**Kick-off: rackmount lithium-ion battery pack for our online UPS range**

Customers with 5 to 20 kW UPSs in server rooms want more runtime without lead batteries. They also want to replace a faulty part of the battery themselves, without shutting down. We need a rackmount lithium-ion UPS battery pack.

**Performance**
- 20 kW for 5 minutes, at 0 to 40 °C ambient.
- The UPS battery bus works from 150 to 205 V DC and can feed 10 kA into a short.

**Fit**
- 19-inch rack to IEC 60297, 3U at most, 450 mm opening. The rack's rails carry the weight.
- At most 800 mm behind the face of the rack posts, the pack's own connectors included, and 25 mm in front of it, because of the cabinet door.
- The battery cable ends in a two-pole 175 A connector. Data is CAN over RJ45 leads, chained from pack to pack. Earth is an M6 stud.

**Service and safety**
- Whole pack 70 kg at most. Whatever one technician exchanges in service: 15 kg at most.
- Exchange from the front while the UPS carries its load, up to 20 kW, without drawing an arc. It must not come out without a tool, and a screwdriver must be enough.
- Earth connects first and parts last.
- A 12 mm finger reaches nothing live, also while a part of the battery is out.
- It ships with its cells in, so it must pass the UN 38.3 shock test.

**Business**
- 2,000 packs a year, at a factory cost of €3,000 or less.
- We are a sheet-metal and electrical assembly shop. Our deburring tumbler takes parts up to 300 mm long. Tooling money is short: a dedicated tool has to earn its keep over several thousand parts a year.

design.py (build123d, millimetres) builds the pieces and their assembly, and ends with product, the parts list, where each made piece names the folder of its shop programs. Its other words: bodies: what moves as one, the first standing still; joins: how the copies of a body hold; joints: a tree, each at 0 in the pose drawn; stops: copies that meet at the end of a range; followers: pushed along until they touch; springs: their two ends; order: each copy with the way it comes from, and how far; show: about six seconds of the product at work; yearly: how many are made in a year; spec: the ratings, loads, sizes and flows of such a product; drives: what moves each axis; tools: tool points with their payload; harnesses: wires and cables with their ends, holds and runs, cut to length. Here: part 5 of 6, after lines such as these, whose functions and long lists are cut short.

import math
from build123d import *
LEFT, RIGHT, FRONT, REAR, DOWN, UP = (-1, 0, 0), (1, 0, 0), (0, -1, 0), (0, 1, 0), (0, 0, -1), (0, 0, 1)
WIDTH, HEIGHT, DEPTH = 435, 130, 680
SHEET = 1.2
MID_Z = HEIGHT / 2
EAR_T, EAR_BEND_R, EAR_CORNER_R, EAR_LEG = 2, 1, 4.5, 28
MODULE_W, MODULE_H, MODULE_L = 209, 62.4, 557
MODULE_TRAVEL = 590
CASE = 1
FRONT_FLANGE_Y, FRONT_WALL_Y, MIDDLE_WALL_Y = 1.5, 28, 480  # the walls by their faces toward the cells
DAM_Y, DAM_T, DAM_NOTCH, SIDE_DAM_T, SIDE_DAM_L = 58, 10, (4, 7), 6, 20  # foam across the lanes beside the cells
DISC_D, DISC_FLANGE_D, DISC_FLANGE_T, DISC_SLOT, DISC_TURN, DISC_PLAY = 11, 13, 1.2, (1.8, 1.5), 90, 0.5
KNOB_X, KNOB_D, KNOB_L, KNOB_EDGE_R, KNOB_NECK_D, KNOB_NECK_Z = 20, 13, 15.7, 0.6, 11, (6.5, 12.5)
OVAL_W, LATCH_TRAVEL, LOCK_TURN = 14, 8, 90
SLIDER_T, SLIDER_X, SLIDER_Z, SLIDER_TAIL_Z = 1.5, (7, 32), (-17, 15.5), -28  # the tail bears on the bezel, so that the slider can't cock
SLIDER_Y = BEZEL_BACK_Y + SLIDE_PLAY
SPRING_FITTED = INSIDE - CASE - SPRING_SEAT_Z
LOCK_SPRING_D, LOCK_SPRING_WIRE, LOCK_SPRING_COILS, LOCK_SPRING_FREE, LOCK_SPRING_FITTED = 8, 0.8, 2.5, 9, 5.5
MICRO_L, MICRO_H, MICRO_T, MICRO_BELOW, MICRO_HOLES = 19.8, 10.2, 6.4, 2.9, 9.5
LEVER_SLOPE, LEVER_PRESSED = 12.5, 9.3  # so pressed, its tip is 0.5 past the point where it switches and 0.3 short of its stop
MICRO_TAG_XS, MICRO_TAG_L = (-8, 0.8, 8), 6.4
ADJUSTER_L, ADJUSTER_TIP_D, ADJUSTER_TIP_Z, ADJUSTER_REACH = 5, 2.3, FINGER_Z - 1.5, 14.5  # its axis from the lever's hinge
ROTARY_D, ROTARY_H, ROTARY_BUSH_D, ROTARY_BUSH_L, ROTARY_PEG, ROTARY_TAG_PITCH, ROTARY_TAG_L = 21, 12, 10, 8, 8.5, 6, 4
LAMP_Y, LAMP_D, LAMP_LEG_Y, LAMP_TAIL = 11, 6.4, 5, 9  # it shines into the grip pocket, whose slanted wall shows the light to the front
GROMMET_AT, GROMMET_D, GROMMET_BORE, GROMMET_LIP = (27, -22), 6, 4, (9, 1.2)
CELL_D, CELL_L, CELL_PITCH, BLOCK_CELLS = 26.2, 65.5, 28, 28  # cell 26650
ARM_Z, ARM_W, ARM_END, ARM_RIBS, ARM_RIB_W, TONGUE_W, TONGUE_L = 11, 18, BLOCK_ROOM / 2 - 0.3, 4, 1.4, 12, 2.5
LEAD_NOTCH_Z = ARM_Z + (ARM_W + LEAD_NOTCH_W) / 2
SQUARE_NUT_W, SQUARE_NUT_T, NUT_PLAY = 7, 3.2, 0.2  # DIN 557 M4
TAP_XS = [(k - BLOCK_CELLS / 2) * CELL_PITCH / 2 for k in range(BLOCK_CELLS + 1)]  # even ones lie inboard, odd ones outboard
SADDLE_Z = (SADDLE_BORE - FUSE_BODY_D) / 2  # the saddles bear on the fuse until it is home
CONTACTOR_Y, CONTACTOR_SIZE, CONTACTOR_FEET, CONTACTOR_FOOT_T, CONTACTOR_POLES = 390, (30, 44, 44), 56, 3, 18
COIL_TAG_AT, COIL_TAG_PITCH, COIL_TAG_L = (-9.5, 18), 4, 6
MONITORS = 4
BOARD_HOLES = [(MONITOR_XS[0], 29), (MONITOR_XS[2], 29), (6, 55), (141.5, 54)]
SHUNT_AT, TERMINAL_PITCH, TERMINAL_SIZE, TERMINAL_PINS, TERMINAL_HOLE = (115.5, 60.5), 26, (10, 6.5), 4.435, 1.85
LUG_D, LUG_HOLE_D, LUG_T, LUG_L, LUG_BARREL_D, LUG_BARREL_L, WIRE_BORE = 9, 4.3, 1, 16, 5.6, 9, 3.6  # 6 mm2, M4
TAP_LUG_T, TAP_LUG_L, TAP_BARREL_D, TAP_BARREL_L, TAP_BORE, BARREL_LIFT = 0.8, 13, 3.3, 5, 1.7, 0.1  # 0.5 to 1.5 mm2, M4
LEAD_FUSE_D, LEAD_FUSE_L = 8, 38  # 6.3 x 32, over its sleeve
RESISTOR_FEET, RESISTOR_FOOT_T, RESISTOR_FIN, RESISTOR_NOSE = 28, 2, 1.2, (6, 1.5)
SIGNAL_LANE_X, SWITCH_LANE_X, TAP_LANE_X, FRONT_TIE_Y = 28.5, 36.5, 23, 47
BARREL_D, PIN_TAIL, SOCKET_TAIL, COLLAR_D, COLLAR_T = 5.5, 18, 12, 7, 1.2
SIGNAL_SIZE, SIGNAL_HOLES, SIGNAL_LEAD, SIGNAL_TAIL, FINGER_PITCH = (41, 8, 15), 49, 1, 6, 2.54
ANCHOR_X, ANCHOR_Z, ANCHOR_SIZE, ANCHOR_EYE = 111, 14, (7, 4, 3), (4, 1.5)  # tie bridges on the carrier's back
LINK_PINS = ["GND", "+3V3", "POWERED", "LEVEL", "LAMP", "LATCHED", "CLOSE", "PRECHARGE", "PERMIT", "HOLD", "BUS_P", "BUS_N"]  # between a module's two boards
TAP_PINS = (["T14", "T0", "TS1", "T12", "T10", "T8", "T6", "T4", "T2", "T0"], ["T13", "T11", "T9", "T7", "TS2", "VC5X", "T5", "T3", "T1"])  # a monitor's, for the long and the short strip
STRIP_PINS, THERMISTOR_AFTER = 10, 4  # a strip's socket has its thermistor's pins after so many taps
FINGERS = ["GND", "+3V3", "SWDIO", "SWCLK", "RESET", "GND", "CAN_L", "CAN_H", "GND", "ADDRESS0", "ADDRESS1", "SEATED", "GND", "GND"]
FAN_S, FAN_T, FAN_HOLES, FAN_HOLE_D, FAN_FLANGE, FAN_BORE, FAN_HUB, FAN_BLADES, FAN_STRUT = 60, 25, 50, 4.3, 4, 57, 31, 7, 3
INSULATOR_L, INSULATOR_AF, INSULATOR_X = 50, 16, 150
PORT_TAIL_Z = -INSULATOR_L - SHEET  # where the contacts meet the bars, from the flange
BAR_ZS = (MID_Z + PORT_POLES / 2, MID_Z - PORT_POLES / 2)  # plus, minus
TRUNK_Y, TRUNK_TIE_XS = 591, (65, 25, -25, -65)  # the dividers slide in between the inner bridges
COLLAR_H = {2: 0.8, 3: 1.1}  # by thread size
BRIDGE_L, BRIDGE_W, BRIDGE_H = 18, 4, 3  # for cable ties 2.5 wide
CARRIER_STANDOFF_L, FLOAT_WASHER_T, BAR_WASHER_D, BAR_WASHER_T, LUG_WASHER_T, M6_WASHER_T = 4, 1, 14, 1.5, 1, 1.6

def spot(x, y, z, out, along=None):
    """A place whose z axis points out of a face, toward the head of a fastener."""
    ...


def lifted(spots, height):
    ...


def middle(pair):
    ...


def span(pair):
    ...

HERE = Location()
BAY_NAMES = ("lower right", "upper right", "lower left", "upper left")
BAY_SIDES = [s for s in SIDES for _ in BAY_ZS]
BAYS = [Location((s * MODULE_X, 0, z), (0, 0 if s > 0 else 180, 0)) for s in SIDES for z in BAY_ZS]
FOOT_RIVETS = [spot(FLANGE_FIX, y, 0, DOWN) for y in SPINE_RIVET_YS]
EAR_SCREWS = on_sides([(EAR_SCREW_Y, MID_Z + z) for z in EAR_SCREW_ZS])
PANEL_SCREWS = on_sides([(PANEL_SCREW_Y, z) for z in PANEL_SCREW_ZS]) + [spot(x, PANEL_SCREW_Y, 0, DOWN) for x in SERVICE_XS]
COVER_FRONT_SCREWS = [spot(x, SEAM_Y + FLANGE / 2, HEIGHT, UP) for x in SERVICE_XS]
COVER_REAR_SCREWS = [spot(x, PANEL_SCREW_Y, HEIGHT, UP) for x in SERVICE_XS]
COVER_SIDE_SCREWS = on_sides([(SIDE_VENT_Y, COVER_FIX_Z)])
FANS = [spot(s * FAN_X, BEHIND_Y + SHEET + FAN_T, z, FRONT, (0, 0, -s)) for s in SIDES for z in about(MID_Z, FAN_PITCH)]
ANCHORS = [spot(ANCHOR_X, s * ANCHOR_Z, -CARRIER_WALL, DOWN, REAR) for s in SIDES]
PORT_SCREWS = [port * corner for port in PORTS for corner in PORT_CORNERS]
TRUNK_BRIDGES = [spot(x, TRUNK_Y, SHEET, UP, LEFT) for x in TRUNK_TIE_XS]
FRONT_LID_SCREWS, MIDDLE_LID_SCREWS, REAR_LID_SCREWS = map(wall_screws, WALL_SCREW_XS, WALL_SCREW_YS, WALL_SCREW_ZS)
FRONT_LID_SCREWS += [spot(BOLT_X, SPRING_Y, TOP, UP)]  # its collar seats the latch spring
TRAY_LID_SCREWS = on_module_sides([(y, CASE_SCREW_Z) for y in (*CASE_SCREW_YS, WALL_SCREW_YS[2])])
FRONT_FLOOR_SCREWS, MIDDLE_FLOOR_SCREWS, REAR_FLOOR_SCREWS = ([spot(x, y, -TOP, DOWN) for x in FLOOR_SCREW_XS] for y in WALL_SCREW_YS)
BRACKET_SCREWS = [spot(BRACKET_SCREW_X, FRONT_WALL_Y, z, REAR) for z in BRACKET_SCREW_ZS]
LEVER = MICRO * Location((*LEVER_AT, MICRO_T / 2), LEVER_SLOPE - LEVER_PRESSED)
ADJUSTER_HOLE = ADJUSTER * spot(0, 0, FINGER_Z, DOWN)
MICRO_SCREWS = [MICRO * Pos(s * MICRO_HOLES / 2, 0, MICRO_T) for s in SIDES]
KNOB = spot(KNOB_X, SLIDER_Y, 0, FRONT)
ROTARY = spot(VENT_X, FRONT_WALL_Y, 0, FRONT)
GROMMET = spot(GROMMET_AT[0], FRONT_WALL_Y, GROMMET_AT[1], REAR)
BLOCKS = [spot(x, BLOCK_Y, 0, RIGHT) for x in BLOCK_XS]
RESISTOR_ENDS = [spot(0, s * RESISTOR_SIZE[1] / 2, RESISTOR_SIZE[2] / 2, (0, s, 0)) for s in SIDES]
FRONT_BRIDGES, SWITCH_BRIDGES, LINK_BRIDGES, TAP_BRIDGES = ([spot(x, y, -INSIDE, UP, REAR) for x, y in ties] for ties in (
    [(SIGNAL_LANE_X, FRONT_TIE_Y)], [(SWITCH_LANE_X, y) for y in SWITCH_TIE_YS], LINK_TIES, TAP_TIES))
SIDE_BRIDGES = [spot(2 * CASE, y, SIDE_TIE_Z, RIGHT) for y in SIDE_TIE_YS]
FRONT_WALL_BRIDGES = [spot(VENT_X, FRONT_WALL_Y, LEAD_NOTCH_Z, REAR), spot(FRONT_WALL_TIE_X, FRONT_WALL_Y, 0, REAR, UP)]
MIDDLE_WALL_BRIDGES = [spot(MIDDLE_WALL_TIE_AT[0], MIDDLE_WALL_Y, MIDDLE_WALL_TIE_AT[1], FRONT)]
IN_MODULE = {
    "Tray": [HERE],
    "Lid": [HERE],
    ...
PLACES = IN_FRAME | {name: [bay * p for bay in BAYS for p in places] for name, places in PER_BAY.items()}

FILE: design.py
# ================================================================ product
def copies(*names, bay=None):
    """The copies of these pieces: all of them, or those of one bay."""
    found = []
    for name in names:
        count = len(PLACES[name])
        share = count // len(BAYS)
        found += [f"{name}-{k + 1}" for k in (range(count) if bay is None else range(bay * share, (bay + 1) * share))]
    return found


def one(name, bay):
    return copies(name, bay=bay)[0]


def point(place, *xyz):
    return [round(v, 3) for v in (place * Pos(*xyz)).position]


def way(place, direction):
    return [round(v, 3) for v in (place * Pos(*direction)).position - place.position]


def place_of(copy):
    name, _, number = copy.rpartition("-")
    return PLACES[name][int(number) - 1]


def axis_of(copy, sign=1):
    return way(place_of(copy), (0, 0, sign))


def put(names, direction, travel):
    return {"put": names, "from": list(direction), "travel": travel}


def along_axes(names, travel=15, sign=1):
    """Steps that bring each copy in along its own z axis, one step for each direction."""
    steps = {}
    for name in names:
        steps.setdefault(tuple(axis_of(name, sign)), []).append(name)
    return [put(group, direction, travel) for direction, group in steps.items()]


def thread(d, pitch, z0, z1, place=HERE, male=False):
    return {"male": male, "d": d, "pitch": pitch, "from": point(place, 0, 0, z0), "to": point(place, 0, 0, z1)}


def collar_threads(spots, under, t, d=3, pitch=0.5):
    return [thread(d, pitch, -under, -under - t - COLLAR_H[d], p) for p in spots]


def made(name, material, finish, **more):
    return {name: {"folder": name.lower().replace(" ", "_"), "material": material, "finish": finish, **more}}


def bought(what, *names, **more):
    return {name: {"bought": what, **more} for name in names}


def washer_screws(head, length, grams, *names, d=4, pitch=0.7, washer_t=LUG_WASHER_T):
    return bought(f"{head} head screw M{d} x {length} with captive conical washer", *names, **STEEL, grams=grams,
                  threads=[thread(d, pitch, 0, washer_t - length, male=True)])


GALVANISED = ("galvanised steel DX51D", "zinc steel")
DARK_GREY = "#58595c"
STEEL = {"material": "steel", "finish": "zinc steel"}
FAN = "axial fan 60 x 60 x 25 with brushless DC motor and tacho lead, 12 V 4.6 W, 65 m3/h, 135 Pa"
PORT = "touch-safe two-pole battery connector 175 A 600 V, panel flange, M6 bar contacts"
ROTARY_SWITCH = "rotary switch, 2 positions at 90 degrees with detent, 250 V DC 0.15 A, M10 bush"
MICROSWITCH = "microswitch with hinged lever and solder tags, 19.8 long, 5 A 250 V"
FUSE_LINK = "cylindrical fuse 14 x 51, 50 A 500 V DC, 20 kA"
DC_CONTACTOR = "sealed DC contactor 50 A 450 V, coil 12 V 3 W"

pieces = {
    **made("Base", *GALVANISED),
    **made("Top cover", *GALVANISED),
    **made("Rear cover", *GALVANISED, threads=collar_threads(COVER_SIDE_SCREWS, SHEET, SHEET)),
    **made("Divider", *GALVANISED),
    **made("Right shelf", *GALVANISED),
    **made("Left shelf", *GALVANISED),
    **made("Keeper", "mild steel S235", "zinc steel"),
    **made("Right ear", "steel DC01", f"{DARK_GREY} paint", threads=[thread(3, 0.5, -SHEET, -SHEET - EAR_T, p) for p in EAR_SCREWS[:4]]),
    **made("Left ear", "steel DC01", f"{DARK_GREY} paint", threads=[thread(3, 0.5, -SHEET, -SHEET - EAR_T, p) for p in EAR_SCREWS[4:]]),
    **made("Bulkhead", *GALVANISED, threads=collar_threads(COVER_FRONT_SCREWS, SHEET, SHEET)),
    **made("Rear panel", *GALVANISED, threads=collar_threads(PANEL_SCREWS + COVER_REAR_SCREWS + PLACES["Card plate screw"], SHEET, SHEET) + collar_threads(PORT_SCREWS, 0, SHEET)),
    **made("Fan plate", *GALVANISED),
    **made("Card plate", *GALVANISED),
    **made("Communication board", "FR4", "green plastic"),
    **made("Bus bar", "copper ETP", "orange epoxy"),
    **made("Connector carrier", "PC-ABS V0", "black plastic"),
    **made("Receptacle", "PBT-GF30 V0", "#2f6fb8 plastic"),
    **made("Socket contact", "beryllium copper", "silver"),
    **made("Contact spring", "stainless spring steel 301", "stainless steel", flexible=True),
    **made("Tray", *GALVANISED, threads=collar_threads(TRAY_LID_SCREWS, CASE, CASE)),
    **made("Lid", *GALVANISED),
    **made("Front wall", "steel DC01", "black paint", threads=collar_threads(FRONT_LID_SCREWS + FRONT_FLOOR_SCREWS, CASE, CASE)),
    **made("Middle wall", *GALVANISED, threads=collar_threads(MIDDLE_LID_SCREWS + MIDDLE_FLOOR_SCREWS, CASE, CASE)),
    **made("Rear wall", *GALVANISED, threads=collar_threads(REAR_LID_SCREWS + REAR_FLOOR_SCREWS, CASE, CASE)),
    **made("Bezel", "PC-ABS V0", f"{DARK_GREY} plastic"),
    **made("Vent plate", "aluminium 5052-H32", "aluminium"),
    **made("Lock plate", "aluminium 5052-H32", "aluminium"),
    **made("Switch knob", "PC-ABS V0", "black plastic"),
    **made("Slider", "steel DC01", "zinc steel", threads=collar_threads([ADJUSTER_HOLE], 0, SLIDER_T)),
    **made("Latch bracket", *GALVANISED, threads=collar_threads(BRACKET_SCREWS, CASE, SHEET) + collar_threads(MICRO_SCREWS, MICRO_T, SHEET, 2, 0.4)),
    **made("Latch knob", "brass C260", "chrome", set=True),
    **made("Lock stud", "stainless steel 303", "chrome"),
    **made("Lock spring", "spring steel", "blackened steel"),
    **made("Latch spring", "spring steel", "blackened steel"),
    **made("Liner", "PC V0", "black plastic"),
    **made("Barrier", "PC V0", "black plastic"),
    **made("Air dam", "foam", "dark grey foam"),
    **made("Side dam", "foam", "dark grey foam"),
    **made("Terminal holder", "PBT-GF30 V0", "black plastic"),
    **made("Link holder", "PBT-GF30 V0", "black plastic"),
    **made("Cell link", "copper ETP", "nickel"),
    **made("End strap", "copper ETP", "nickel"),
    **made("Fuse clip", "beryllium copper", "silver", flexible=True),
    **made("Fuse base", "PBT-GF30 V0", "black plastic", set=True),
    **made("Service plug", "PBT-GF30 V0", "orange plastic"),
    **made("Sense strip", "FR4", "green plastic"),
    **made("Short sense strip", "FR4", "green plastic"),
    **made("Supply board", "FR4", "green plastic"),
    **made("Management board", "FR4", "green plastic"),
    **made("Plug housing", "PBT-GF30 V0", "#2f6fb8 plastic"),
    **made("Plug cap", "PBT-GF30 V0", "#2f6fb8 plastic"),
    **made("Power pin", "copper CuCr1Zr", "silver"),
    **made("Pin tip", "PBT-GF30 V0", "#2f6fb8 plastic"),
    **made("Earth pin", "copper CuCr1Zr", "silver"),
    **bought("high-rate lithium iron phosphate cell 26650 3.2 V 3.7 Ah 35 A", "Cell", material="nickel-plated steel can", finish="#1d3a5f plastic", grams=97.5),
    **bought(FUSE_LINK, "Fuse body", material="ceramic", finish="white plastic", grams=12),
    **bought(FUSE_LINK, "Fuse cap", material="copper", finish="silver", grams=4),
    **bought("axial ceramic fuse 6.3 x 32 in an insulating sleeve, 2 A 250 V DC, 20 kA", "Lead fuse", "Tap fuse", material="ceramic", finish="black plastic", grams=4),
    **bought("aluminium-housed wirewound resistor with insulated leads, 10 ohm 25 W", "Levelling resistor", material="aluminium", finish="gold", grams=16),
    **bought(DC_CONTACTOR, "Contactor", material="pbt", finish="black plastic", grams=150),
    **bought(DC_CONTACTOR, "Contactor terminal", material="copper", finish="silver", grams=5, threads=[thread(4, 0.7, 0, -8)]),
    **bought(ROTARY_SWITCH, "Rotary switch", material="pa6", finish="black plastic", grams=8, threads=[thread(ROTARY_BUSH_D, 0.75, 0.5, ROTARY_BUSH_L, male=True)]),
    **bought(ROTARY_SWITCH, "Rotary switch shaft", material="pa6", finish="black plastic", grams=1),
    **bought("panel nut M10 x 0.75", "Rotary switch nut", material="brass", finish="nickel", grams=2, threads=[thread(ROTARY_BUSH_D, 0.75, 0, 2.5)]),
    **bought(MICROSWITCH, "Latch switch", material="pbt", finish="black plastic", grams=1.6),
    **bought(MICROSWITCH, "Latch switch lever", material="stainless steel 301", finish="stainless steel", grams=0.15),
    **bought("snap-in LED indicator 5 mm, green, 2 V 20 mA", "Status lamp", material="pa6", finish="clear", grams=1),
    **bought("rubber grommet for a 6 mm hole, 6 x 4, 1 mm panel", "Grommet", material="rubber", finish="black rubber", grams=0.2, flexible=True),
    **bought("edge protection strip for 1 mm sheet, EPDM, cut to 163", "Edging", material="rubber EPDM", finish="black rubber", grams=1, flexible=True),
    **bought("card-edge socket 2 x 14, 2.54 pitch, with ears and solder eyelets", "Signal socket", material="pbt", finish="black plastic", grams=9),
    **bought(FAN, "Fan frame", material="pbt, glass-filled", finish="black plastic", grams=37.7),
    **bought(FAN, "Fan rotor", material="pbt, glass-filled, on a steel ring magnet", finish="dark grey plastic", grams=26),
    **bought(PORT, "Port housing", material="pc", finish="grey plastic", grams=85),

    **bought(PORT, "Port contact", material="copper", finish="silver", grams=55, threads=[thread(6, 1, PORT_TAIL_Z, PORT_TAIL_Z + 12)]),
    **bought("busbar insulator 50 high M6, hexagon 16", "Bar insulator", material="polyester, glass-filled", finish="red plastic", grams=28,
             threads=[thread(6, 1, 0, 12), thread(6, 1, INSULATOR_L, INSULATOR_L - 12)]),
    **bought("solder-in screw terminal M4, 10 x 10, nine pins, 85 A", "Board terminal", material="brass", finish="tin", grams=5, threads=[thread(4, 0.7, TERMINAL_SIZE[1], 0.5)]),
    **bought("shielded RJ45 board jack", "Data jack", material="pbt in a tinned brass shield", finish="tin", grams=4),
    **bought("tubular cable lug 6 mm2 M4", "Cable lug", "Shunt lug", "Bar lug", "Bay earth lug", "Bond lug", material="copper, tinned", finish="tin", grams=1.8),
    **bought("tubular cable lug 1.5 mm2 M4", "Lead lug", material="copper, tinned", finish="tin", grams=0.6),
    **bought("tubular cable lug 1.5 mm2 M6", "Tap lug", material="copper, tinned", finish="tin", grams=0.9),
    **bought("countersunk steel blind rivet 3 x 6", "Divider rivet", "Resistor rivet", **STEEL, grams=0.25, set=True),
    **bought("countersunk steel rivet 3 x 4", "Frame rivet", "Cover rivet", **STEEL, grams=0.2, set=True),
    **bought("countersunk steel rivet 3 x 6", "Spine rivet", **STEEL, grams=0.3, set=True),
    **bought("countersunk steel rivet 3 x 8", "Keeper rivet", **STEEL, grams=0.4, set=True),
    **bought("undercut countersunk screw M3 x 4, class 8.8, head 4.7", "Ear screw", "Panel screw", "Cover screw", "Lid screw", "Floor screw", "Service screw", **STEEL, grams=0.25,
             threads=[thread(3, 0.5, -0.7, -4, male=True)]),
    **bought("self-tapping fan screw 5 x 8, countersunk", "Fan screw", **STEEL, grams=1.1, threads=[thread(5, -1.6, -0.7, -8, male=True)]),
    **washer_screws("pan", 6, 1.7, "Terminal screw"),
    **washer_screws("pan", 8, 1.9, "Contactor screw"),
    **washer_screws("hexagon", 10, 2.1, "Strap screw", "Bar lug screw"),
    **washer_screws("hexagon", 16, 7, "Bar bolt", d=6, pitch=1, washer_t=BAR_WASHER_T),
    **bought("square nut DIN 557 M4", "Strap nut", **STEEL, grams=0.9, threads=[thread(4, 0.7, 0, SQUARE_NUT_T)]),
    **bought("set screw ISO 4026 M3 x 5 with nylon locking patch", "Switch adjuster", **STEEL, grams=0.2, threads=[thread(3, 0.5, ADJUSTER_L, 0, male=True)]),
    **bought("large washer 3.2 x 12 x 1", "Carrier washer", **STEEL, grams=0.8),
    **bought("slotted spring pin ISO 8752 2 x 10, heavy duty, 2.82 kN", "Stop pin", material="spring steel", finish="oiled spring steel", grams=0.146, flexible=True),
    **bought("ISO7045 M2x10", "Latch switch screw"),
    **bought("ISO7045 M3x4", "Carrier screw"),
    **bought("ISO7045 M3x6", "Port screw", "Card plate screw", "Card board screw", "Bracket screw", "Board screw"),
    **bought("ISO7045 M6x10", "Insulator screw"),
    **bought("TAPPING 2.9x9.5", "Bezel screw", "Socket screw"),
    **bought("TAPPING 2.9x13", "Plug screw"),
    **bought("TAPPING 2.2x13", "Holder screw"),
    **bought("CLINCH M3", "Service nut"),
    **bought("CLINCH M4", "Bar lug nut"),
    **bought("ISO10511 M3", "Fan nut"),
    **bought("ISO10511 M4", "Tray nut", "Bay earth nut", "Bond nut"),
    **bought("ISO7040 M6", "Earth nut"),
    **bought("ISO7089 M6", "Earth washer"),
    **bought("STUD M3x8", "Fan stud"),
    **bought("STUD M4x10", "Tray stud", "Bay earth stud", "Bond stud"),
    **bought("STUD M6x16", "Earth stud"),
    **bought("STANDOFF M3x4", "Carrier standoff"),
    **bought("STANDOFF M3x6", "Card standoff"),
    **bought("STANDOFF M3x16", "Supply standoff"),
    **bought("STANDOFF M3x30", "Board standoff"),
}

# What moves on a module, and with what
RIDERS = {"latch": ("Slider", "Switch adjuster", "Latch knob", "Lock spring", "Stop pin"), "lock": ("Lock stud",),
          "switch": ("Switch knob", "Rotary switch shaft"), "switch lever": ("Latch switch lever",)}


def bay_bodies(b):
    at = BAY_NAMES[b]
    riding = [name for names in RIDERS.values() for name in names]
    return {f"{at} module": copies(*(name for name in IN_MODULE if name not in riding), bay=b),
            **{f"{at} {body}": copies(*names, bay=b) for body, names in RIDERS.items()},
            f"{at} fan": [one("Fan rotor", b)]}


def bay_joints(b):
    at, bay = BAY_NAMES[b], BAYS[b]

    def joint(name, kind, on, place, axis, **more):
        return {"name": f"{at} {name}", "type": kind, "on": f"{at} {on}" if on else "frame", "moves": f"{at} {name}",
                "at": point(place, 0, 0, 0), "axis": way(place, axis), **more}

    # The latch need be held up only for the first 26 of the module's travel
    return [
        joint("module", "slide", None, bay * Pos(MODULE_W / 2, MODULE_L / 2), FRONT, range=[0, MODULE_TRAVEL], comes_out=True,
              after={f"{at} lock": LOCK_TURN, f"{at} latch": LATCH_TRAVEL}),
        joint("latch", "slide", "module", bay * Pos(KNOB_X, SLIDER_Y), UP, range=[0, LATCH_TRAVEL], after={f"{at} lock": LOCK_TURN}),
        joint("lock", "hinge", "latch", bay * KNOB, UP, range=[0, LOCK_TURN], holds_by=copies("Lock spring", "Lock stud", bay=b)),
        joint("switch", "hinge", "module", bay * ROTARY, DOWN, range=[0, DISC_TURN], holds_by=copies("Rotary switch", "Rotary switch shaft", bay=b)),
        joint("switch lever", "hinge", "module", bay * LEVER, UP, range=[0, LEVER_PRESSED]),
        joint("fan", "hinge", None, FANS[b], UP),
    ]


def bay_stops(b):
    at = BAY_NAMES[b]
    return [{"joint": f"{at} module", "at": 0, "between": [one("Rear wall", b), "Divider-1" if BAY_SIDES[b] > 0 else "Divider-2"]},
            *({"joint": f"{at} lock", "at": end, "between": copies("Lock stud", "Stop pin", bay=b)} for end in (0, LOCK_TURN)),
            {"joint": f"{at} latch", "at": 0, "between": copies("Slider", "Latch bracket", bay=b)},
            {"joint": f"{at} latch", "at": LATCH_TRAVEL, "between": copies("Latch knob", "Bezel", bay=b)}]


def bay_springs(b):
    def spring(name, length, seat, presses):
        at, place = BAY_NAMES[b], PLACES[name][b]
        return {"copy": one(name, b), "from": [f"{at} {seat}", point(place, 0, 0, 0)], "to": [f"{at} {presses}", point(place, 0, 0, length)]}

    return [spring("Latch spring", SPRING_FITTED, "latch", "module"), spring("Lock spring", LOCK_SPRING_FITTED, "latch", "lock")]


def block_copies(name, b, k):
    """The copies of a piece in cell block k of bay b."""
    names = copies(name, bay=b)
    return names[k::2] if name == "End strap" else names[k * len(names) // 2:(k + 1) * len(names) // 2]


def bay_joins(b):
    def each(names, to, how):
        return [[name, to, how] for name in copies(*names, bay=b)]

    def pairs(first, second, how):
        return [[*pair, how] for pair in zip(copies(first, bay=b), copies(second, bay=b))]

    floor_liner, lid_liner = copies("Liner", bay=b)
    joins = [*each(("Vent plate", "Lock plate"), one("Bezel", b), "glue"),  # adhesive film
             [floor_liner, one("Tray", b), "glue"], [lid_liner, one("Lid", b), "glue"], [one("Air dam", b), one("Tray", b), "glue"],
             [one("Side dam", b), copies("Barrier", bay=b)[-1], "glue"],
             *each(("Tray stud", "Service nut", "Board standoff", "Supply standoff"), one("Tray", b), "press"),
             *each(("Board terminal",), one("Management board", b), "solder"),
             *each(("Carrier standoff",), "Bulkhead-1", "press"),
             *each(("Latch knob",), one("Slider", b), "stake"),
             *([one("Fuse base", b), clip, "stake"] for clip in copies("Fuse clip", bay=b)),
             *each(("Stop pin",), one("Latch knob", b), "press"),
             *each(("Status lamp",), one("Latch bracket", b), "snap"),
             *pairs("Fuse cap", "Fuse clip", "snap"), *pairs("Lead fuse", "Lead lug", "crimp"), *pairs("Pin tip", "Power pin", "press")]
    for k in range(len(BLOCKS)):  # links and straps are laser welded
        cells, links, straps, (strip,), (short_strip,) = (block_copies(name, b, k) for name in ("Cell", "Cell link", "End strap", "Sense strip", "Short sense strip"))
        joins += [[link, cell, "weld"] for n, link in enumerate(links) for cell in cells[n:n + 2]]
        joins += [[straps[0], cells[0], "weld"], [straps[1], cells[-1], "weld"]]
        joins += [[strip, tap, "solder"] for tap in straps + links[1::2]] + [[short_strip, tap, "solder"] for tap in links[::2]]
    return joins


def fused_lug(lug, fuse, travel):
    return [{"group": f"fused {lug}", "steps": [{"put": [lug]}, *along_axes([fuse])]}, put([f"@fused {lug}"], axis_of(lug), travel)]


def module_order(b):
    at, bay = BAY_NAMES[b], BAYS[b]
    inboard, outboard, above, below = (way(bay, d) for d in (LEFT, RIGHT, UP, DOWN))

    def own(*names):
        return copies(*names, bay=b)

    def group(name, *steps):
        return {"group": f"{at} {name}", "steps": list(steps)}

    def built(name):
        return [f"@{at} {name}"]

    floor_screws, lugs, nuts, screws = own("Floor screw"), own("Cable lug"), own("Strap nut"), own("Strap screw")
    minus_lead, bus_lead, plus_lead = zip(own("Lead lug"), own("Lead fuse"))
    board_screws = own("Board screw")

    def cell_block(k):
        links = block_copies("Cell link", b, k)
        return group(f"block {k + 1}", {"put": block_copies("Terminal holder", b, k)}, put(nuts[k::2], outboard, 50),
                     *(put(block_copies(name, b, k), outboard, 50) for name in ("Cell", "Link holder", "Holder screw")),
                     put(links[::2], outboard, 10), put(links[1::2] + block_copies("End strap", b, k), inboard, 25),
                     put(block_copies("Sense strip", b, k), inboard, 10), put(block_copies("Short sense strip", b, k), outboard, 10),
                     put([lugs[k]], REAR, 25), *(fused_lug(*minus_lead, 25) if k else ()), put([screws[2 + k]], REAR, 25))

    into_slots = [[0, -TONGUE_L - 1, 0], [70 * v for v in above]]
    under_arch = [[SADDLE_Z * v for v in above], [70 * v for v in outboard]]
    return group(
        "battery module", {"put": own("Tray")},
        put(own("Tray stud", "Board standoff", "Supply standoff"), below, 35), put(own("Service nut"), above, 35),
        put(own("Levelling resistor"), above, 40), put(own("Resistor rivet"), below, 10), put(own("Liner")[:1], above, 40),
        group("middle wall", {"put": own("Middle wall")}, put(own("Edging"), FRONT, 10)),
        put(built("middle wall"), above, 70), put(floor_screws[2:4], below, 10),
        {"put": own("Barrier"), "path": into_slots},
        cell_block(0), {"put": built("block 1"), "path": into_slots},
        cell_block(1), {"put": built("block 2"), "path": into_slots},
        put(own("Contactor", "Contactor terminal"), above, 70),
        put(own("Tray nut")[:2], above, 70), put(lugs[3:4], above, 70), *fused_lug(*plus_lead, 70), put(own("Contactor screw")[1:], above, 30),
        group("plug", {"put": own("Plug housing")}, put(own("Power pin", "Earth pin"), FRONT, 40), put(own("Plug cap"), FRONT, 40),
              put(own("Pin tip"), REAR, 25), put(own("Rear wall"), REAR, 50), put(own("Plug screw"), REAR, 40)),
        group("board", {"put": own("Management board")}, *along_axes(own("Board terminal")), *(put(own(name)[1:], below, 15) for name in ("Shunt lug", "Terminal screw"))),
        {"put": built("board"), "path": [[3 * v for v in above], [0, 80, 0]]}, put(board_screws[:len(BOARD_HOLES)], above, 70),
        *(put(own(name)[:1], above, 30) for name in ("Shunt lug", "Terminal screw")),
        put(built("plug"), REAR, 40), put(floor_screws[4:], below, 10),
        put(lugs[4:], above, 70), put(own("Tray nut")[2:], above, 70),
        put(lugs[2:3], above, 70), *fused_lug(*bus_lead, 70), put(own("Contactor screw")[:1], above, 30),
        group("fuse holder", {"put": own("Fuse clip")}, put(own("Fuse base"), above, 15)),
        put(built("fuse holder"), FRONT, 60), put(screws[:2], FRONT, 60),
        group("front", {"put": own("Front wall")},
              put(own("Grommet"), REAR, 10),
              put(own("Rotary switch", "Rotary switch shaft"), REAR, 40), put(own("Rotary switch nut"), FRONT, 40), put(own("Switch knob"), FRONT, 20),
              group("bracket", {"put": own("Latch bracket")}, put(own("Latch switch", "Latch switch lever"), inboard, 30), put(own("Latch switch screw"), inboard, 30),
                    put(own("Status lamp"), outboard, 15)),
              put(built("bracket"), FRONT, 40), put(own("Bracket screw"), REAR, 15),
              group("slider", {"put": own("Slider")}, *(put(own(name), FRONT, 25) for name in ("Latch knob", "Lock spring", "Lock stud")),
                    put(own("Stop pin"), outboard, 20), put(own("Latch spring", "Switch adjuster"), above, 15)),
              put(built("slider"), FRONT, 40),
              put(own("Bezel"), FRONT, 50), put(own("Bezel screw"), REAR, 15),
              put(own("Vent plate", "Lock plate"), FRONT, 15)),
        put(built("front"), FRONT, 60), put(floor_screws[:2], below, 10),
        put(own("Supply board"), above, 70), put(board_screws[len(BOARD_HOLES):], above, 70), put(own("Air dam", "Side dam"), above, 70),
        group("lid", {"put": own("Lid")}, put(own("Liner")[1:], below, 70)),
        put(built("lid"), above, 70), *along_axes(own("Lid screw")),
        group("service plug", {"put": own("Service plug")}, {"put": own("Fuse body", "Fuse cap"), "path": under_arch}),  # the string is closed last
        put(built("service plug"), below, 35), put(own("Service screw"), below, 10))


def carrier_order(b):
    name, steps = f"{BAY_NAMES[b]} carrier", [{"put": [one("Connector carrier", b)]}]
    for socket, spring in zip(copies("Socket contact", bay=b), copies("Contact spring", bay=b)):
        steps += [{"group": f"sprung {socket}", "steps": [{"put": [socket]}, put([spring], FRONT, 5)]}, put([f"@sprung {socket}"], FRONT, 35)]
    steps += [put(copies(piece, bay=b), FRONT, 35) for piece in ("Receptacle", "Signal socket", "Socket screw")]
    return [{"group": name, "steps": steps}, {"put": [f"@{name}"], "path": [[0, 35, 0], [0, 0, HEIGHT]]}]


def fan_order(k):
    name, bays = f"fan unit {k + 1}", (2 * k, 2 * k + 1)
    steps = [{"put": [copies("Fan plate")[k]]}, *(put(copies("Fan frame", "Fan rotor", bay=b), REAR, 40) for b in bays),
             *(put(copies("Fan screw", bay=b), FRONT, 15) for b in bays)]
    return [{"group": name, "steps": steps}, {"put": [f"@{name}"], "path": [[0, 28, 0], [0, 0, HEIGHT]]}]


def bar_order(k):
    name, steps = f"bar {k + 1}", [{"put": [copies("Bus bar")[k]]}, put(copies("Bar lug nut")[k::2], REAR, 10)]
    return [{"group": name, "steps": steps}, put([f"@{name}"], FRONT, 20), *fused_lug(copies("Tap lug")[k], copies("Tap fuse")[k], 20)]


def with_keeper(sheet, b):
    return [{"put": [sheet]}, *along_axes([one("Keeper", b)]), *along_axes([one("Keeper rivet", b)])]


EACH_BAY = range(len(BAYS))

# The frame is riveted on a squaring fixture, whose mandrels fill the bays and are the anvils of the flush rivets in its sides.
# Pins and sockets go in crimped to their leads; a lead gets its lug once it is threaded through the plug's cap or the carrier.
# The bays' leads are bolted to the bars from above, with a ratchet, when the card's plugs under them are in.
# In a module the looms are tied to the tray before the supply board covers them, and all is plugged before the service plug closes the string.
# Each module's bolt rides over its keeper by its ramp
order = [
    *with_keeper("Base-1", 0), put([*copies("Bay earth stud"), "Bond stud-1"], DOWN, 15),
    {"group": "right shelf", "steps": with_keeper("Right shelf-1", 1)}, {"put": ["@right shelf"], "path": [[-4, 0, 0], [0, 0, 110]]},
    {"group": "left shelf", "steps": with_keeper("Left shelf-1", 2)}, {"put": ["@left shelf"], "path": [[1.5, 0, 0], [0, -570, 0]]},
    put(["Divider-1"], REAR, 690), put(["Divider-2"], REAR, 690), *along_axes(copies("Spine rivet")),
    {"group": "bulkhead", "steps": [{"put": ["Bulkhead-1"]}, put(copies("Carrier standoff", "Fan stud"), FRONT, 10)]},
    {"put": ["@bulkhead"], "path": [[0, 15, 0], [0, 0, 140]]}, *along_axes(copies("Frame rivet") + copies("Divider rivet")[:len(FOOT_RIVETS)]),
    put(["Right ear-1", "Left ear-1"], FRONT, 40), *along_axes(copies("Ear screw")),
    {"group": "top cover", "steps": with_keeper("Top cover-1", 3)}, put(["@top cover"], UP, 30),
    *along_axes(copies("Cover rivet") + copies("Divider rivet")[len(FOOT_RIVETS):]),
    *(step for b in EACH_BAY for step in carrier_order(b)), put(copies("Carrier washer"), REAR, 40), put(copies("Carrier screw"), REAR, 40),
    put(copies("Bay earth lug"), UP, 140), put(copies("Bay earth nut"), UP, 140),
    {"group": "rear panel", "steps": [
        {"put": ["Rear panel-1"]}, put(["Earth stud-1"], FRONT, 30), put(["Earth washer-1"], REAR, 20), put(["Earth nut-1"], REAR, 20),
        put(["Bond stud-2"], REAR, 30), put(["Bond lug-2"], FRONT, 20), put(["Bond nut-2"], FRONT, 20),
        put(["Port housing-1", "Port contact-1", "Port contact-2"], REAR, 60), put(["Port housing-2", "Port contact-3", "Port contact-4"], REAR, 60),
        put(copies("Port screw"), REAR, 40), put(copies("Bar insulator"), FRONT, 20), put(copies("Insulator screw"), REAR, 15),
        *bar_order(0), *bar_order(1), put(copies("Bar bolt"), FRONT, 20)]},
    put(["@rear panel"], REAR, 80), *along_axes(copies("Panel screw")), put(["Bond lug-1"], UP, 140), put(["Bond nut-1"], UP, 140),
    *fan_order(0), *fan_order(1), {"put": copies("Fan nut"), "path": [[0, 30, 0], [0, 0, HEIGHT]]},
    {"group": "card", "steps": [
        {"put": ["Card plate-1"]}, put(copies("Card standoff"), DOWN, 10),
        {"group": "card board", "steps": [{"put": ["Communication board-1"]}, put(copies("Data jack"), UP, 10)]},
        {"put": ["@card board"], "path": [[0, -2, 0], [0, 0, 40]]}, put(copies("Card board screw"), UP, 30)]},
    put(["@card"], REAR, 60), put(copies("Card plate screw"), REAR, 15),
    *({"put": copies(name)[pole::2], "path": [[0, -16, 0], [0, 0, HEIGHT]]} for pole in (1, 0) for name in ("Bar lug", "Bar lug screw")),
    put(["Rear cover-1"], UP, 30), *along_axes(copies("Cover screw")),
    *(step for b in EACH_BAY for step in (module_order(b), put([f"@{BAY_NAMES[b]} battery module"], FRONT, MODULE_TRAVEL))),
]


# Supplies and loads
#   Each module, 179.2 V 29 A, in 6 mm2: minus pin, shunt on the management board, outboard block, fuse in the service plug, inboard block, contactor, plus pin.
#   It gives 5 kW down to its cut-off at 2.7 V a cell (33 A); a UPS has a module for each 5 kW of its load, and one more to swap under that load.
#   Its supply board takes 179.2 V 0.05 A from the blocks' lugs, through the on-off switch and its own self-hold, and makes 12 V 0.35 A and 3.3 V 0.1 A.
#   Each thin lead has its fuse, which breaks 20 kA, at the lug where it starts.
#   That board measures the bus, precharges it by transistors (1.6 A at first), and drives the lamp and the contactor's coil (0.25 A).
#   The contactor closes from 4 V under the bus (11 A into the module's 0.35 ohm) to 12 V over it (34 A), so a spare joins as soon as the bus sags on battery.
#   A module that lies 4 to 15 V under the bus is first charged through the levelling resistor, at 0.3 to 1.2 A (15 W at most); a lower one through the PTC.
#   Coil and transistors have their 12 V only while all four monitors permit it, the bay grounds the short finger and the latch switch is pressed.
#   Switched off, the monitors lose their loads and go into ship mode: some microamps remain, and 0.2 mA if the controller has failed.
#   The link loom takes 3.3 V to the management board and its commands back; two looms from each sense strip, in AWG 28, reach its monitors.
#   The frame, 179.2 V 117 A: each bay's sockets in 6 mm2 to the bus bars and the two ports; its earth socket to a stud in the base.
#   A 6 mm2 lead bonds the base to the rear panel, which carries the earth stud.
#   The communication board makes 12 V 1.8 A from the bars, feeds the four fans (0.38 A each), reads their tachos and reaches each signal socket by a loom.

# Harnesses
#   Thin leads at the string's voltage are AWG 22 (5 A) behind their 2 A fuses, sleeved, and end in JST VH housings with every other way left empty.
#   No wire crosses a joint: a module parts from the frame at its blind-mate plug, and the bay's leads have the slack for the carrier's float.
POWER_WIRE, LIVE_WIRE, SENSE_WIRE, COIL_WIRE, LEAD_WIRE, SIGNAL_WIRE = "6 mm2 silicone 600 V", "AWG22 PTFE 600 V", "AWG28 PTFE", "AWG24", "AWG26", "AWG28"
MODULE_AMPS, LEVEL_AMPS, SUPPLY_AMPS, COIL_AMPS, LOGIC_AMPS, SIGNAL_AMPS, FAN_AMPS, CARD_AMPS = 29, 1.2, 0.05, 0.25, 0.1, 0.02, 0.38, 0.15
COLOUR_CODE = ("black", "red", "brown", "orange", "yellow", "green", "blue", "violet", "grey", "white", "pink", "turquoise")
PLUS, MINUS, EARTH = "red", "black", "green-yellow"
THREADED = {"fitted_in_place": True}  # an end that gets its lug or housing once its wires are threaded


def wire_end(copy, by, on_it, pitch=None, **more):
    """Wires leave a place on the copy along its z, and stand in a row along its x."""
    place = place_of(copy) * on_it
    row = {"row": way(place, RIGHT), "pitch": pitch} if pitch else {}
    return {"on": copy, "by": by, "at": point(place, 0, 0, 0), "out": way(place, UP), **row, **more}


def lug_end(lug, on, **more):
    return wire_end(lug, "ring M4", spot(LUG_L, 0, LUG_BARREL_D / 2 + BARREL_LIFT, RIGHT), on=on, drawn=lug, **more)


def contact_end(contact, tail, housing, **more):
    """A pin or a socket, crimped at its tail."""
    return wire_end(contact, "bullet", spot(0, 0, tail, (0, 0, tail)), on=housing, drawn=contact, amps=40, mm2=6, **more)


def fuse_end(fuse, **more):
    """The lead is soldered to the fuse's wire, under its sleeve."""
    return wire_end(fuse, "solder", Pos(0, 0, LEAD_FUSE_L), **more)


def tie(copy, bridge, bundle_d, height=BRIDGE_H, **more):
    place = place_of(copy) * bridge
    return {"tie": copy, "at": point(place, 0, 0, height + bundle_d / 2), "along": way(place, RIGHT), **more}


def run(place, *steps, **more):
    """Ends and holds, with the free length and the points, counted from place, between them."""
    return {"via": [point(place, *step) if isinstance(step, tuple) else step for step in steps], **more}


def harness(name, after, ends, runs, wires, holds=None):
    return {"name": name.capitalize(), "after": after, "ends": ends, "holds": holds or {}, "runs": runs, "wires": wires}


def power_lead(name, after, net, colour, place, course, dressed=False, **ends):
    first, second = ends
    wire = [net, f"{first}.1", f"{second}.1", f"{POWER_WIRE} {colour}", *([] if colour == EARTH else [MODULE_AMPS])]
    return harness(name, after, ends, [run(place, first, *course, second, **({"dressed": True} if dressed else {}))], [wire])


def module_power(b):
    """The string's four cables and the case's earth."""
    def own(name):
        return copies(name, bay=b)

    def lead(name, after, net, colour, course, **ends):
        return power_lead(f"{BAY_NAMES[b]} {name}", after, net, colour, BAYS[b], course, **ends)

    plus, minus, bus_side, cell_side, stud = map(lug_end, own("Cable lug"), own("End strap")[2:] + own("Contactor terminal") + own("Tray stud")[2:])
    to_shunt, from_shunt = map(lug_end, own("Shunt lug"), own("Board terminal"))
    plus_pin, minus_pin, earth_pin = (contact_end(pin, PIN_TAIL, one("Plug housing", b)) for pin in own("Power pin") + own("Earth pin"))
    return [
        lead("cells plus", own("Contactor screw")[1], "CELLS+", PLUS, [114, (24, 463, 22), (10, 430, 19)], strap=plus, contactor=cell_side),
        lead("plug plus", own("Contactor screw")[0], "BUS+", PLUS, [128, (23, 448, 11), (28, 480, 9)], contactor=bus_side | THREADED, pin=plus_pin),
        lead("cells minus", own("Terminal screw")[0], "CELLS-", MINUS, [74, (171, 488, 12)], strap=minus, shunt=to_shunt),
        lead("plug minus", own("Terminal screw")[1], "PLUG-", MINUS, [120, (95, 526, -16), (58, 521, -15)], shunt=from_shunt | THREADED, pin=minus_pin),
        lead("case earth", own("Tray nut")[2], "PE", EARTH, [94, (15, 508, -12), (29, 515, 0)], stud=stud | THREADED, pin=earth_pin),
    ]


def supply_plug(b, ref, **more):
    return {"board": one("Supply board", b), "ref": ref, "after": copies("Board screw", bay=b)[-1], **more}


def tap_leads(b):
    """From the three fuses to the supply board: the string's two ends, and the bus by way of the levelling resistor."""
    at, bay = BAY_NAMES[b], BAYS[b]
    minus, bus, plus = map(fuse_end, copies("Lead fuse", bay=b))
    behind, before = (wire_end(one("Levelling resistor", b), "lead", end) for end in lifted(RESISTOR_ENDS, RESISTOR_NOSE[1]))
    ends = {"minus": minus, "bus": bus, "plus": plus, "resistor": behind, "supply": supply_plug(b, "J2") | THREADED}
    holds = {f"tie {k}": tie(one("Tray", b), bridge, d) for k, (bridge, d) in enumerate(zip(TAP_BRIDGES, (3, 3, 1.8)), 1)}
    courses = [("minus", 106, (81, 471, 15), (78, 472, -12), (64, 473, -LEAD_NOTCH_Z), (48, 472, -LEAD_NOTCH_Z), "tie 1"),
               ("bus", 64, (44, 458, 6), (36, 462, -17), "tie 1"),
               ("tie 1", 115, (15, 414, -22), (14, 366, -22), "tie 2", 67, (18, 305, -24), "tie 3", 70, (23, 265, -10), (23, 255, 14), "supply"),
               ("tie 2", 25, "resistor"),
               ("plus", 96, (31, 290, 18), (28, 255, 18), "supply")]
    wires = [["CELLS-", "minus.1", "supply.2", f"{LIVE_WIRE} {MINUS}", SUPPLY_AMPS], ["CELLS+", "plus.1", "supply.4", f"{LIVE_WIRE} {PLUS}", LEVEL_AMPS],
             ["BUS+", "bus.1", "resistor.1", f"{LIVE_WIRE} orange", LEVEL_AMPS]]
    return [harness(f"{at} tap leads", one("Contactor screw", b), ends, [run(bay, *course, cover="sleeve") for course in courses], wires, holds),
            harness(f"{at} resistor lead", one("Supply board", b), {"resistor": before, "supply": supply_plug(b, "J1")},
                    [run(bay, "resistor", 85, (34, 280, -10), (26, 274, 8), (15, 254, 16), "supply", cover="sleeve")],
                    [["BUS", "resistor.1", "supply.2", f"{LIVE_WIRE} orange", LEVEL_AMPS]])]


def switch_leads(b):
    """Tied to the front wall, the on-off switch's pair enters the holders' notches as that goes in, and passes under the supply board."""
    at = BAY_NAMES[b]
    ends = {"switch": wire_end(one("Rotary switch", b), "solder", spot(0, 0, -ROTARY_H - ROTARY_TAG_L, DOWN, REAR), ROTARY_TAG_PITCH),
            "supply": supply_plug(b, "J3")}
    holds = {f"wall {k}": tie(one("Front wall", b), bridge, 3) for k, bridge in enumerate(FRONT_WALL_BRIDGES, 1)}
    holds |= {f"tie {k}": tie(one("Tray", b), bridge, 3, after=f"@{at} front") for k, bridge in enumerate(SWITCH_BRIDGES, 1)}
    course = run(BAYS[b], "switch", 50, (170, 51, 8), (174, 40, 20), "wall 1", 143, (134, 34, LEAD_NOTCH_Z), (56, 34, LEAD_NOTCH_Z), "wall 2", 35, "tie 1",
                 101, "tie 2", 102, "tie 3", 82, (39, 268, -12), (40, 256, 15), "supply", cover="sleeve")
    wires = [["CELLS+", "switch.1", "supply.1", f"{LIVE_WIRE} {PLUS}", SUPPLY_AMPS], ["SWITCHED", "switch.2", "supply.3", f"{LIVE_WIRE} brown", SUPPLY_AMPS]]
    return harness(f"{at} switch leads", one("Rotary switch nut", b), ends, [course], wires, holds)


def front_loom(b):
    """Lamp and latch switch: soldered and threaded through the grommet before the slider and the bezel go on."""
    at, bay = BAY_NAMES[b], BAYS[b]
    tags = spot(middle(MICRO_TAG_XS), -MICRO_BELOW - MICRO_TAG_L, MICRO_T / 2, FRONT)  # common and normally open
    ends = {"lamp": wire_end(one("Status lamp", b), "lead", spot(0, 0, -LAMP_TAIL, DOWN), 2), "latch": wire_end(one("Latch switch", b), "solder", tags, span(MICRO_TAG_XS)),
            "supply": supply_plug(b, "J5") | THREADED}
    holds = {"fork": {"at": point(bay * GROMMET, 0, 0, -6), "along": list(REAR)}, "tie": tie(one("Tray", b), FRONT_BRIDGES[0], 3, after=f"@{at} front")}
    runs = [run(bay, "lamp", 37, (35, 11, -8), (34, 12, -20), "fork"), run(bay, "latch", 24, (27, 14, -15), "fork"),
            run(bay, "fork", 26, (GROMMET_AT[0], FRONT_WALL_Y, GROMMET_AT[1]), "tie", cover="sleeve"),
            run(bay, "tie", 86, (SIGNAL_LANE_X, DAM_Y + DAM_T + 4, -26), (36, 83, -12), (38, 91, 4), (39, 99, 9), "supply", cover="sleeve", dressed=True)]
    wires = [["LAMP+", "lamp.1", "supply.1", f"{LEAD_WIRE} green", SIGNAL_AMPS], ["GND", "lamp.2", "supply.2", f"{LEAD_WIRE} grey", SIGNAL_AMPS],
             ["COIL+", "latch.2", "supply.3", f"{LEAD_WIRE} yellow", COIL_AMPS], ["ARMED", "latch.1", "supply.4", f"{LEAD_WIRE} white", COIL_AMPS]]
    return harness(f"{at} front loom", one("Bracket screw", b), ends, runs, wires, holds)


def link_loom(b):
    """Joins the two boards, and branches to the contactor's coil. Its sleeve parts it from the live leads."""
    at, bay, tray = BAY_NAMES[b], BAYS[b], one("Tray", b)
    tags = spot(COIL_TAG_AT[0], -CONTACTOR_SIZE[1] / 2, COIL_TAG_AT[1], FRONT)
    ends = {"supply": supply_plug(b, "J6"), "driver": supply_plug(b, "J4"), "coil": wire_end(one("Contactor", b), "spade 2.8", tags, COIL_TAG_PITCH, after=one("Tray nut", b)),
            "management": {"board": one("Management board", b), "ref": "J7", "after": one("Board screw", b)}}
    holds = {f"tie {k}": tie(tray, bridge, 4.6) for k, bridge in enumerate(LINK_BRIDGES + SIDE_BRIDGES, 1)} | {"wall": tie(one("Middle wall", b), MIDDLE_WALL_BRIDGES[0], 4)}
    runs = [run(bay, "supply", 76, (12, 90, 4), (18, 78, -12), "tie 1", cover="sleeve"), run(bay, "driver", 70, (25, 95, 5), (27, 84, -12), "tie 1", cover="twisted"),
            run(bay, "tie 1", 96.5, "tie 2", 108, (13, 255, -22), "tie 3", 59.5, "tie 4", 59.5, "tie 5", 61, (7.5, 460, -11), "wall", cover="sleeve"),
            run(bay, "wall", 114, (36, 474, -3), (41, 479, 8), (50, 508, 17), (68, 530, 23), (75, 538, 22), "management", cover="sleeve", dressed=True),
            run(bay, "tie 3", 58, "coil", cover="twisted")]
    wires = [[net, f"supply.{pin}", f"management.{pin}", f"{SIGNAL_WIRE} {colour}", LOGIC_AMPS if pin < 3 else SIGNAL_AMPS]
             for pin, (net, colour) in enumerate(zip(LINK_PINS, COLOUR_CODE), 1)]
    wires += [["COIL+", "driver.1", "coil.1", f"{COIL_WIRE} yellow", COIL_AMPS], ["COIL-", "driver.2", "coil.2", f"{COIL_WIRE} blue", COIL_AMPS]]
    return harness(f"{at} link loom", f"@{at} block 2", ends, runs, wires, holds)


def sense_wires(monitor, short, front):
    """A strip's socket has the taps of one half of the block from the front on; a monitor counts them from its lowest cell."""
    half = BLOCK_CELLS // 2
    first, rising = 0 if front else half, monitor >= MONITORS / 2
    lanes = [(f"LANE{(first + tap) // 2}", f"T{tap if rising else half - tap}") for tap in range(short, half + 1, 2)]
    lanes[THERMISTOR_AFTER:THERMISTOR_AFTER] = zip((f"{'FRONT' if front else 'REAR'}_NTC{pad}" for pad in (1, 2)), (("TS1", "T0"), ("TS2", "VC5X"))[short])
    wires = []
    for pin, (lane, net) in zip(range(1, STRIP_PINS + 1)[::-1 if short == front else 1], lanes):
        inlets = [n for n, name in enumerate(TAP_PINS[short], 1) if name == net]
        inlet = inlets[0 if "NTC" in lane else -1]
        wires.append([f"{lane}>M{monitor}_{net}", f"strip.{pin}", f"monitor.{inlet}", f"{SENSE_WIRE} {COLOUR_CODE[inlet - 1]}", 0.002])
    return wires


# For each monitor: its block, whether it watches the front half, and the course of its looms from the long and from the short strip
SENSE_LOOMS = (
    (1, False, [100, (127.7, 474, 1), (128, 483, 8), (140, 499, 20), (172, 499, 20)], [60, (200, 466, -4), (199, 476, 5), (192, 486, 15)]),
    (1, True, [47, (128, 480, 12), (140, 491, 16)], [92, (199, 472, 8), (190, 482, 19), (160, 486, 20)]),
    (0, True, [96, (53, 480, 10), (66, 497, 21), (100, 497, 20)], [50, (123, 470, 5), (117, 483, 14)]),
    (0, False, [55, (51.7, 474, 1), (56, 483, 7), (67, 492, 15)], [82, (124, 466, -4), (118, 474, 4), (100, 481, 9), (84, 486, 15)]),
)


def sense_looms(b):
    looms = []
    for monitor, (k, front, *courses) in enumerate(SENSE_LOOMS):
        for short, (name, course) in enumerate(zip(("Sense strip", "Short sense strip"), courses)):
            (strip,), label = block_copies(name, b, k), f"a label with the number of monitor {monitor + 1}"
            ends = {"strip": {"board": strip, "ref": f"J{len(TAP_XS[short::2]) + 1 + front}", "keyed": f"{label}, on a DF52 housing"},
                    "monitor": {"board": one("Management board", b), "ref": f"{'J' if short else 'BT'}{monitor + 1}", "after": one("Board screw", b), "keyed": label}}
            looms.append(harness(f"{BAY_NAMES[b]} {'odd' if short else 'even'} taps {monitor + 1}", strip, ends,
                                 [run(BAYS[b], "strip", *course, "monitor", cover="ties")], sense_wires(monitor, short, front)))
    return looms


# For each bay, the courses of its plus, minus and earth leads. They pass each other clear, and leave the carrier its float
BAY_LEADS = (
    ([85, (47, 600, 45), (53, 605, 48), (62, 607, 52.5), (80, 610, 61), (98, 619.5, 68)], [88, (64, 610, 29)], [62]),
    ([58], [60], [124, (27, 606, 55)]),
    ([99, (-47, 600, 24.5), (-54, 604, 32), (-86, 604, 62), (-94, 609, 66), (-101, 619, 69)], [52], [62]),
    ([52], [96, (-47, 601, 105), (-56, 609, 97), (-84, 614, 70), (-99, 620, 62)], [124, (-27, 606, 55)]),
)

def bay_power(b):
    """From the floating sockets to the two bars and to a stud in the base."""
    plus, earth, minus = (contact_end(socket, -SOCKET_TAIL, one("Receptacle", b)) for socket in copies("Socket contact", bay=b))
    lugs = [lug_end(lug, on, after=fastener) | THREADED for lug, on, fastener in
            zip(copies("Bar lug", "Bay earth lug", bay=b), [*copies("Bus bar"), one("Bay earth stud", b)], copies("Bar lug screw", "Bay earth nut", bay=b))]
    poles = (("plus", plus, "BUS+", PLUS), ("minus", minus, "BUS-", MINUS), ("earth", earth, "PE", EARTH))
    return [power_lead(f"{BAY_NAMES[b]} bay {name}", one("Receptacle", b), net, colour, HERE, course, len(course) > 2, socket=socket, lug=lug)
            for (name, socket, net, colour), lug, course in zip(poles, lugs, BAY_LEADS[b])]


def bay_signals(b):
    """A bay's ends and wires. Only the address lines that the card grounds are laid."""
    row, card = ("lower", "upper")[b % 2], {"board": "Communication board-1", "after": "Card plate screw-1", "keyed": f"a label with the number of bay {b + 1}"}
    address = [(f"ADDRESS{bit}>GND", 4 + bit, colour) for bit, colour in enumerate(("brown", "orange")) if b >> bit & 1]
    lines = [("CAN_H>BAY_H", 1, "yellow"), ("CAN_L>BAY_L", 2, "green"), ("GND", 3, "black"), *address, ("SEATED>GND", 6, "white")]
    fingers = [FINGERS.index(net.split(">")[0], FINGERS.index("CAN_L")) + 1 for net, _, _ in lines]
    tails = {finger: spot((finger - (len(FINGERS) + 1) / 2) * FINGER_PITCH, 0, -SIGNAL_TAIL, DOWN) for finger in fingers}
    socket = one("Signal socket", b)
    centre = spot(sum(tail.position.X for tail in tails.values()) / len(tails), 0, -SIGNAL_TAIL, DOWN)
    ends = {f"{row} socket": wire_end(socket, "solder", centre, pins={str(finger): point(place_of(socket) * tail, 0, 0, 0) for finger, tail in tails.items()}),
            f"{row} fan": wire_end(one("Fan frame", b), "lead", spot(0, -FAN_S / 2, FAN_STRUT / 2, FRONT), 1.1, after="Fan nut-1"),
            f"{row} bay plug": {**card, "ref": f"J{4 + 2 * b}"}, f"{row} fan plug": {**card, "ref": f"J{5 + 2 * b}"}}
    wires = [[net, f"{row} socket.{finger}", f"{row} bay plug.{pin}", f"{SIGNAL_WIRE} {colour}", SIGNAL_AMPS] for finger, (net, pin, colour) in zip(fingers, lines)]
    wires += [[net, f"{row} fan.{pin}", f"{row} fan plug.{pin}", f"{LEAD_WIRE} {colour}", amps]
              for pin, (net, colour, amps) in enumerate(((f"TACHO{b}", "yellow", SIGNAL_AMPS), ("+12V", PLUS, FAN_AMPS), (f"FAN{b}", MINUS, FAN_AMPS)), 1)]
    return ends, wires


def side_loom(k):
    """One side's two signal sockets and two fans. The right loom crosses the frame on the floor."""
    lower, upper = 2 * k, 2 * k + 1
    s, (low_ends, low_wires), (high_ends, high_wires) = BAY_SIDES[lower], bay_signals(lower), bay_signals(upper)
    holds = {"upper tie": tie(one("Connector carrier", upper), ANCHORS[s > 0], 3, ANCHOR_SIZE[2], after="Fan nut-1"),
             "lower tie": tie(one("Connector carrier", lower), ANCHORS[1], 4.4, ANCHOR_SIZE[2], after="Fan nut-1")}
    drop = 0 if s > 0 else 28
    runs = [run(HERE, "upper socket", 50, (s * 98, 595, 99), (s * 111, 588, 97), "upper tie", cover="twisted"),
            run(HERE, "upper fan", 50, (s * 126, 587, 99), "upper tie", cover="twisted"),
            run(HERE, "upper tie", 70 - drop, (s * 114, 589, 52 + drop / 2), "lower tie", cover="twisted"),
            run(HERE, "lower socket", 50 + drop / 2, (s * 97, 595, 35 + drop / 2), (s * 108, 588, 34 + drop), "lower tie", cover="twisted"),
            run(HERE, "lower fan", 50 + drop / 2, (s * 125, 587, 36 + drop * 0.8), "lower tie", cover="twisted")]
    if s > 0:
        holds |= {f"floor {n}": tie("Base-1", bridge, 5, after="Fan nut-1") for n, bridge in enumerate(TRUNK_BRIDGES, 1)}
        holds["fork"] = {"at": [-90, TRUNK_Y - 2, 22], "along": list(UP)}
        runs.append(run(HERE, "lower tie", 59, "floor 1", 40.5, "floor 2", 50.5, "floor 3", 40.5, "floor 4", 34, "fork", cover="spiral"))
    plugs = [f"{row} {name} plug" for row in ("lower", "upper") for name in ("bay", "fan")]
    runs += [run(HERE, "fork" if s > 0 else "lower tie", length, plug, cover="twisted") for plug, length in zip(plugs, ((36, 46, 36, 42), (40, 48, 48, 56))[k])]
    return harness(f"{('right', 'left')[k]} signal loom", "Carrier screw-1", low_ends | high_ends, runs, low_wires + high_wires, holds)


def card_supply():
    """From the fuse at each bar's end; it is tied to the minus bar's insulator, out of the fans' draught."""
    plus, minus = map(fuse_end, copies("Tap fuse"))
    ends = {"plus": plus, "minus": minus, "card": {"board": "Communication board-1", "ref": "J1", "after": "Card plate screw-1"}}
    holds = {"fork": {"at": [-195, 634, MID_Z], "along": list(RIGHT)},
             "tie": {"tie": "Bar insulator-4", "at": [-INSULATOR_X, 650, BAR_ZS[1] + INSULATOR_AF / 2 + 1.5], "along": list(REAR)}}
    runs = [*(run(HERE, name, 28, (-209, 628, (3 * z + MID_Z) / 4), "fork") for name, z in zip(ends, BAR_ZS)),
            run(HERE, "fork", 55, "tie", 62, (-141, 665, 62), (-132, 654, 54), "card", cover="sleeve")]
    wires = [["BUS+", "plus.1", "card.1", f"{LIVE_WIRE} {PLUS}", CARD_AMPS], ["BUS-", "minus.1", "card.3", f"{LIVE_WIRE} {MINUS}", CARD_AMPS]]
    return harness("card supply", "Bar bolt-1", ends, runs, wires, holds)


def bonding_lead():
    base, panel = map(lug_end, copies("Bond lug"), copies("Bond stud"))
    return power_lead("bonding lead", "Bond nut-1", "PE", EARTH, HERE, [44, (80, 663.5, 7.5), (94, 672, 9)], True, base=base, panel=panel)


harnesses = [*(lead for b in EACH_BAY for lead in bay_power(b)), bonding_lead(), card_supply(), side_loom(0), side_loom(1),
             *(loom for b in EACH_BAY for loom in (*module_power(b), *tap_leads(b), switch_leads(b), front_loom(b), link_loom(b), *sense_looms(b)))]


def in_each_bay(**joints):
    return {f"{at} {name}": value for at in BAY_NAMES for name, value in joints.items()}


DRAWN_OUT = {f"{at} module": travel for at, travel in zip(BAY_NAMES, (380, 190, 280, 100))}

product = {
    "name": "Rackmount lithium-ion UPS battery pack, 3U, four modules",
    "yearly": 2000,
    "pieces": pieces,
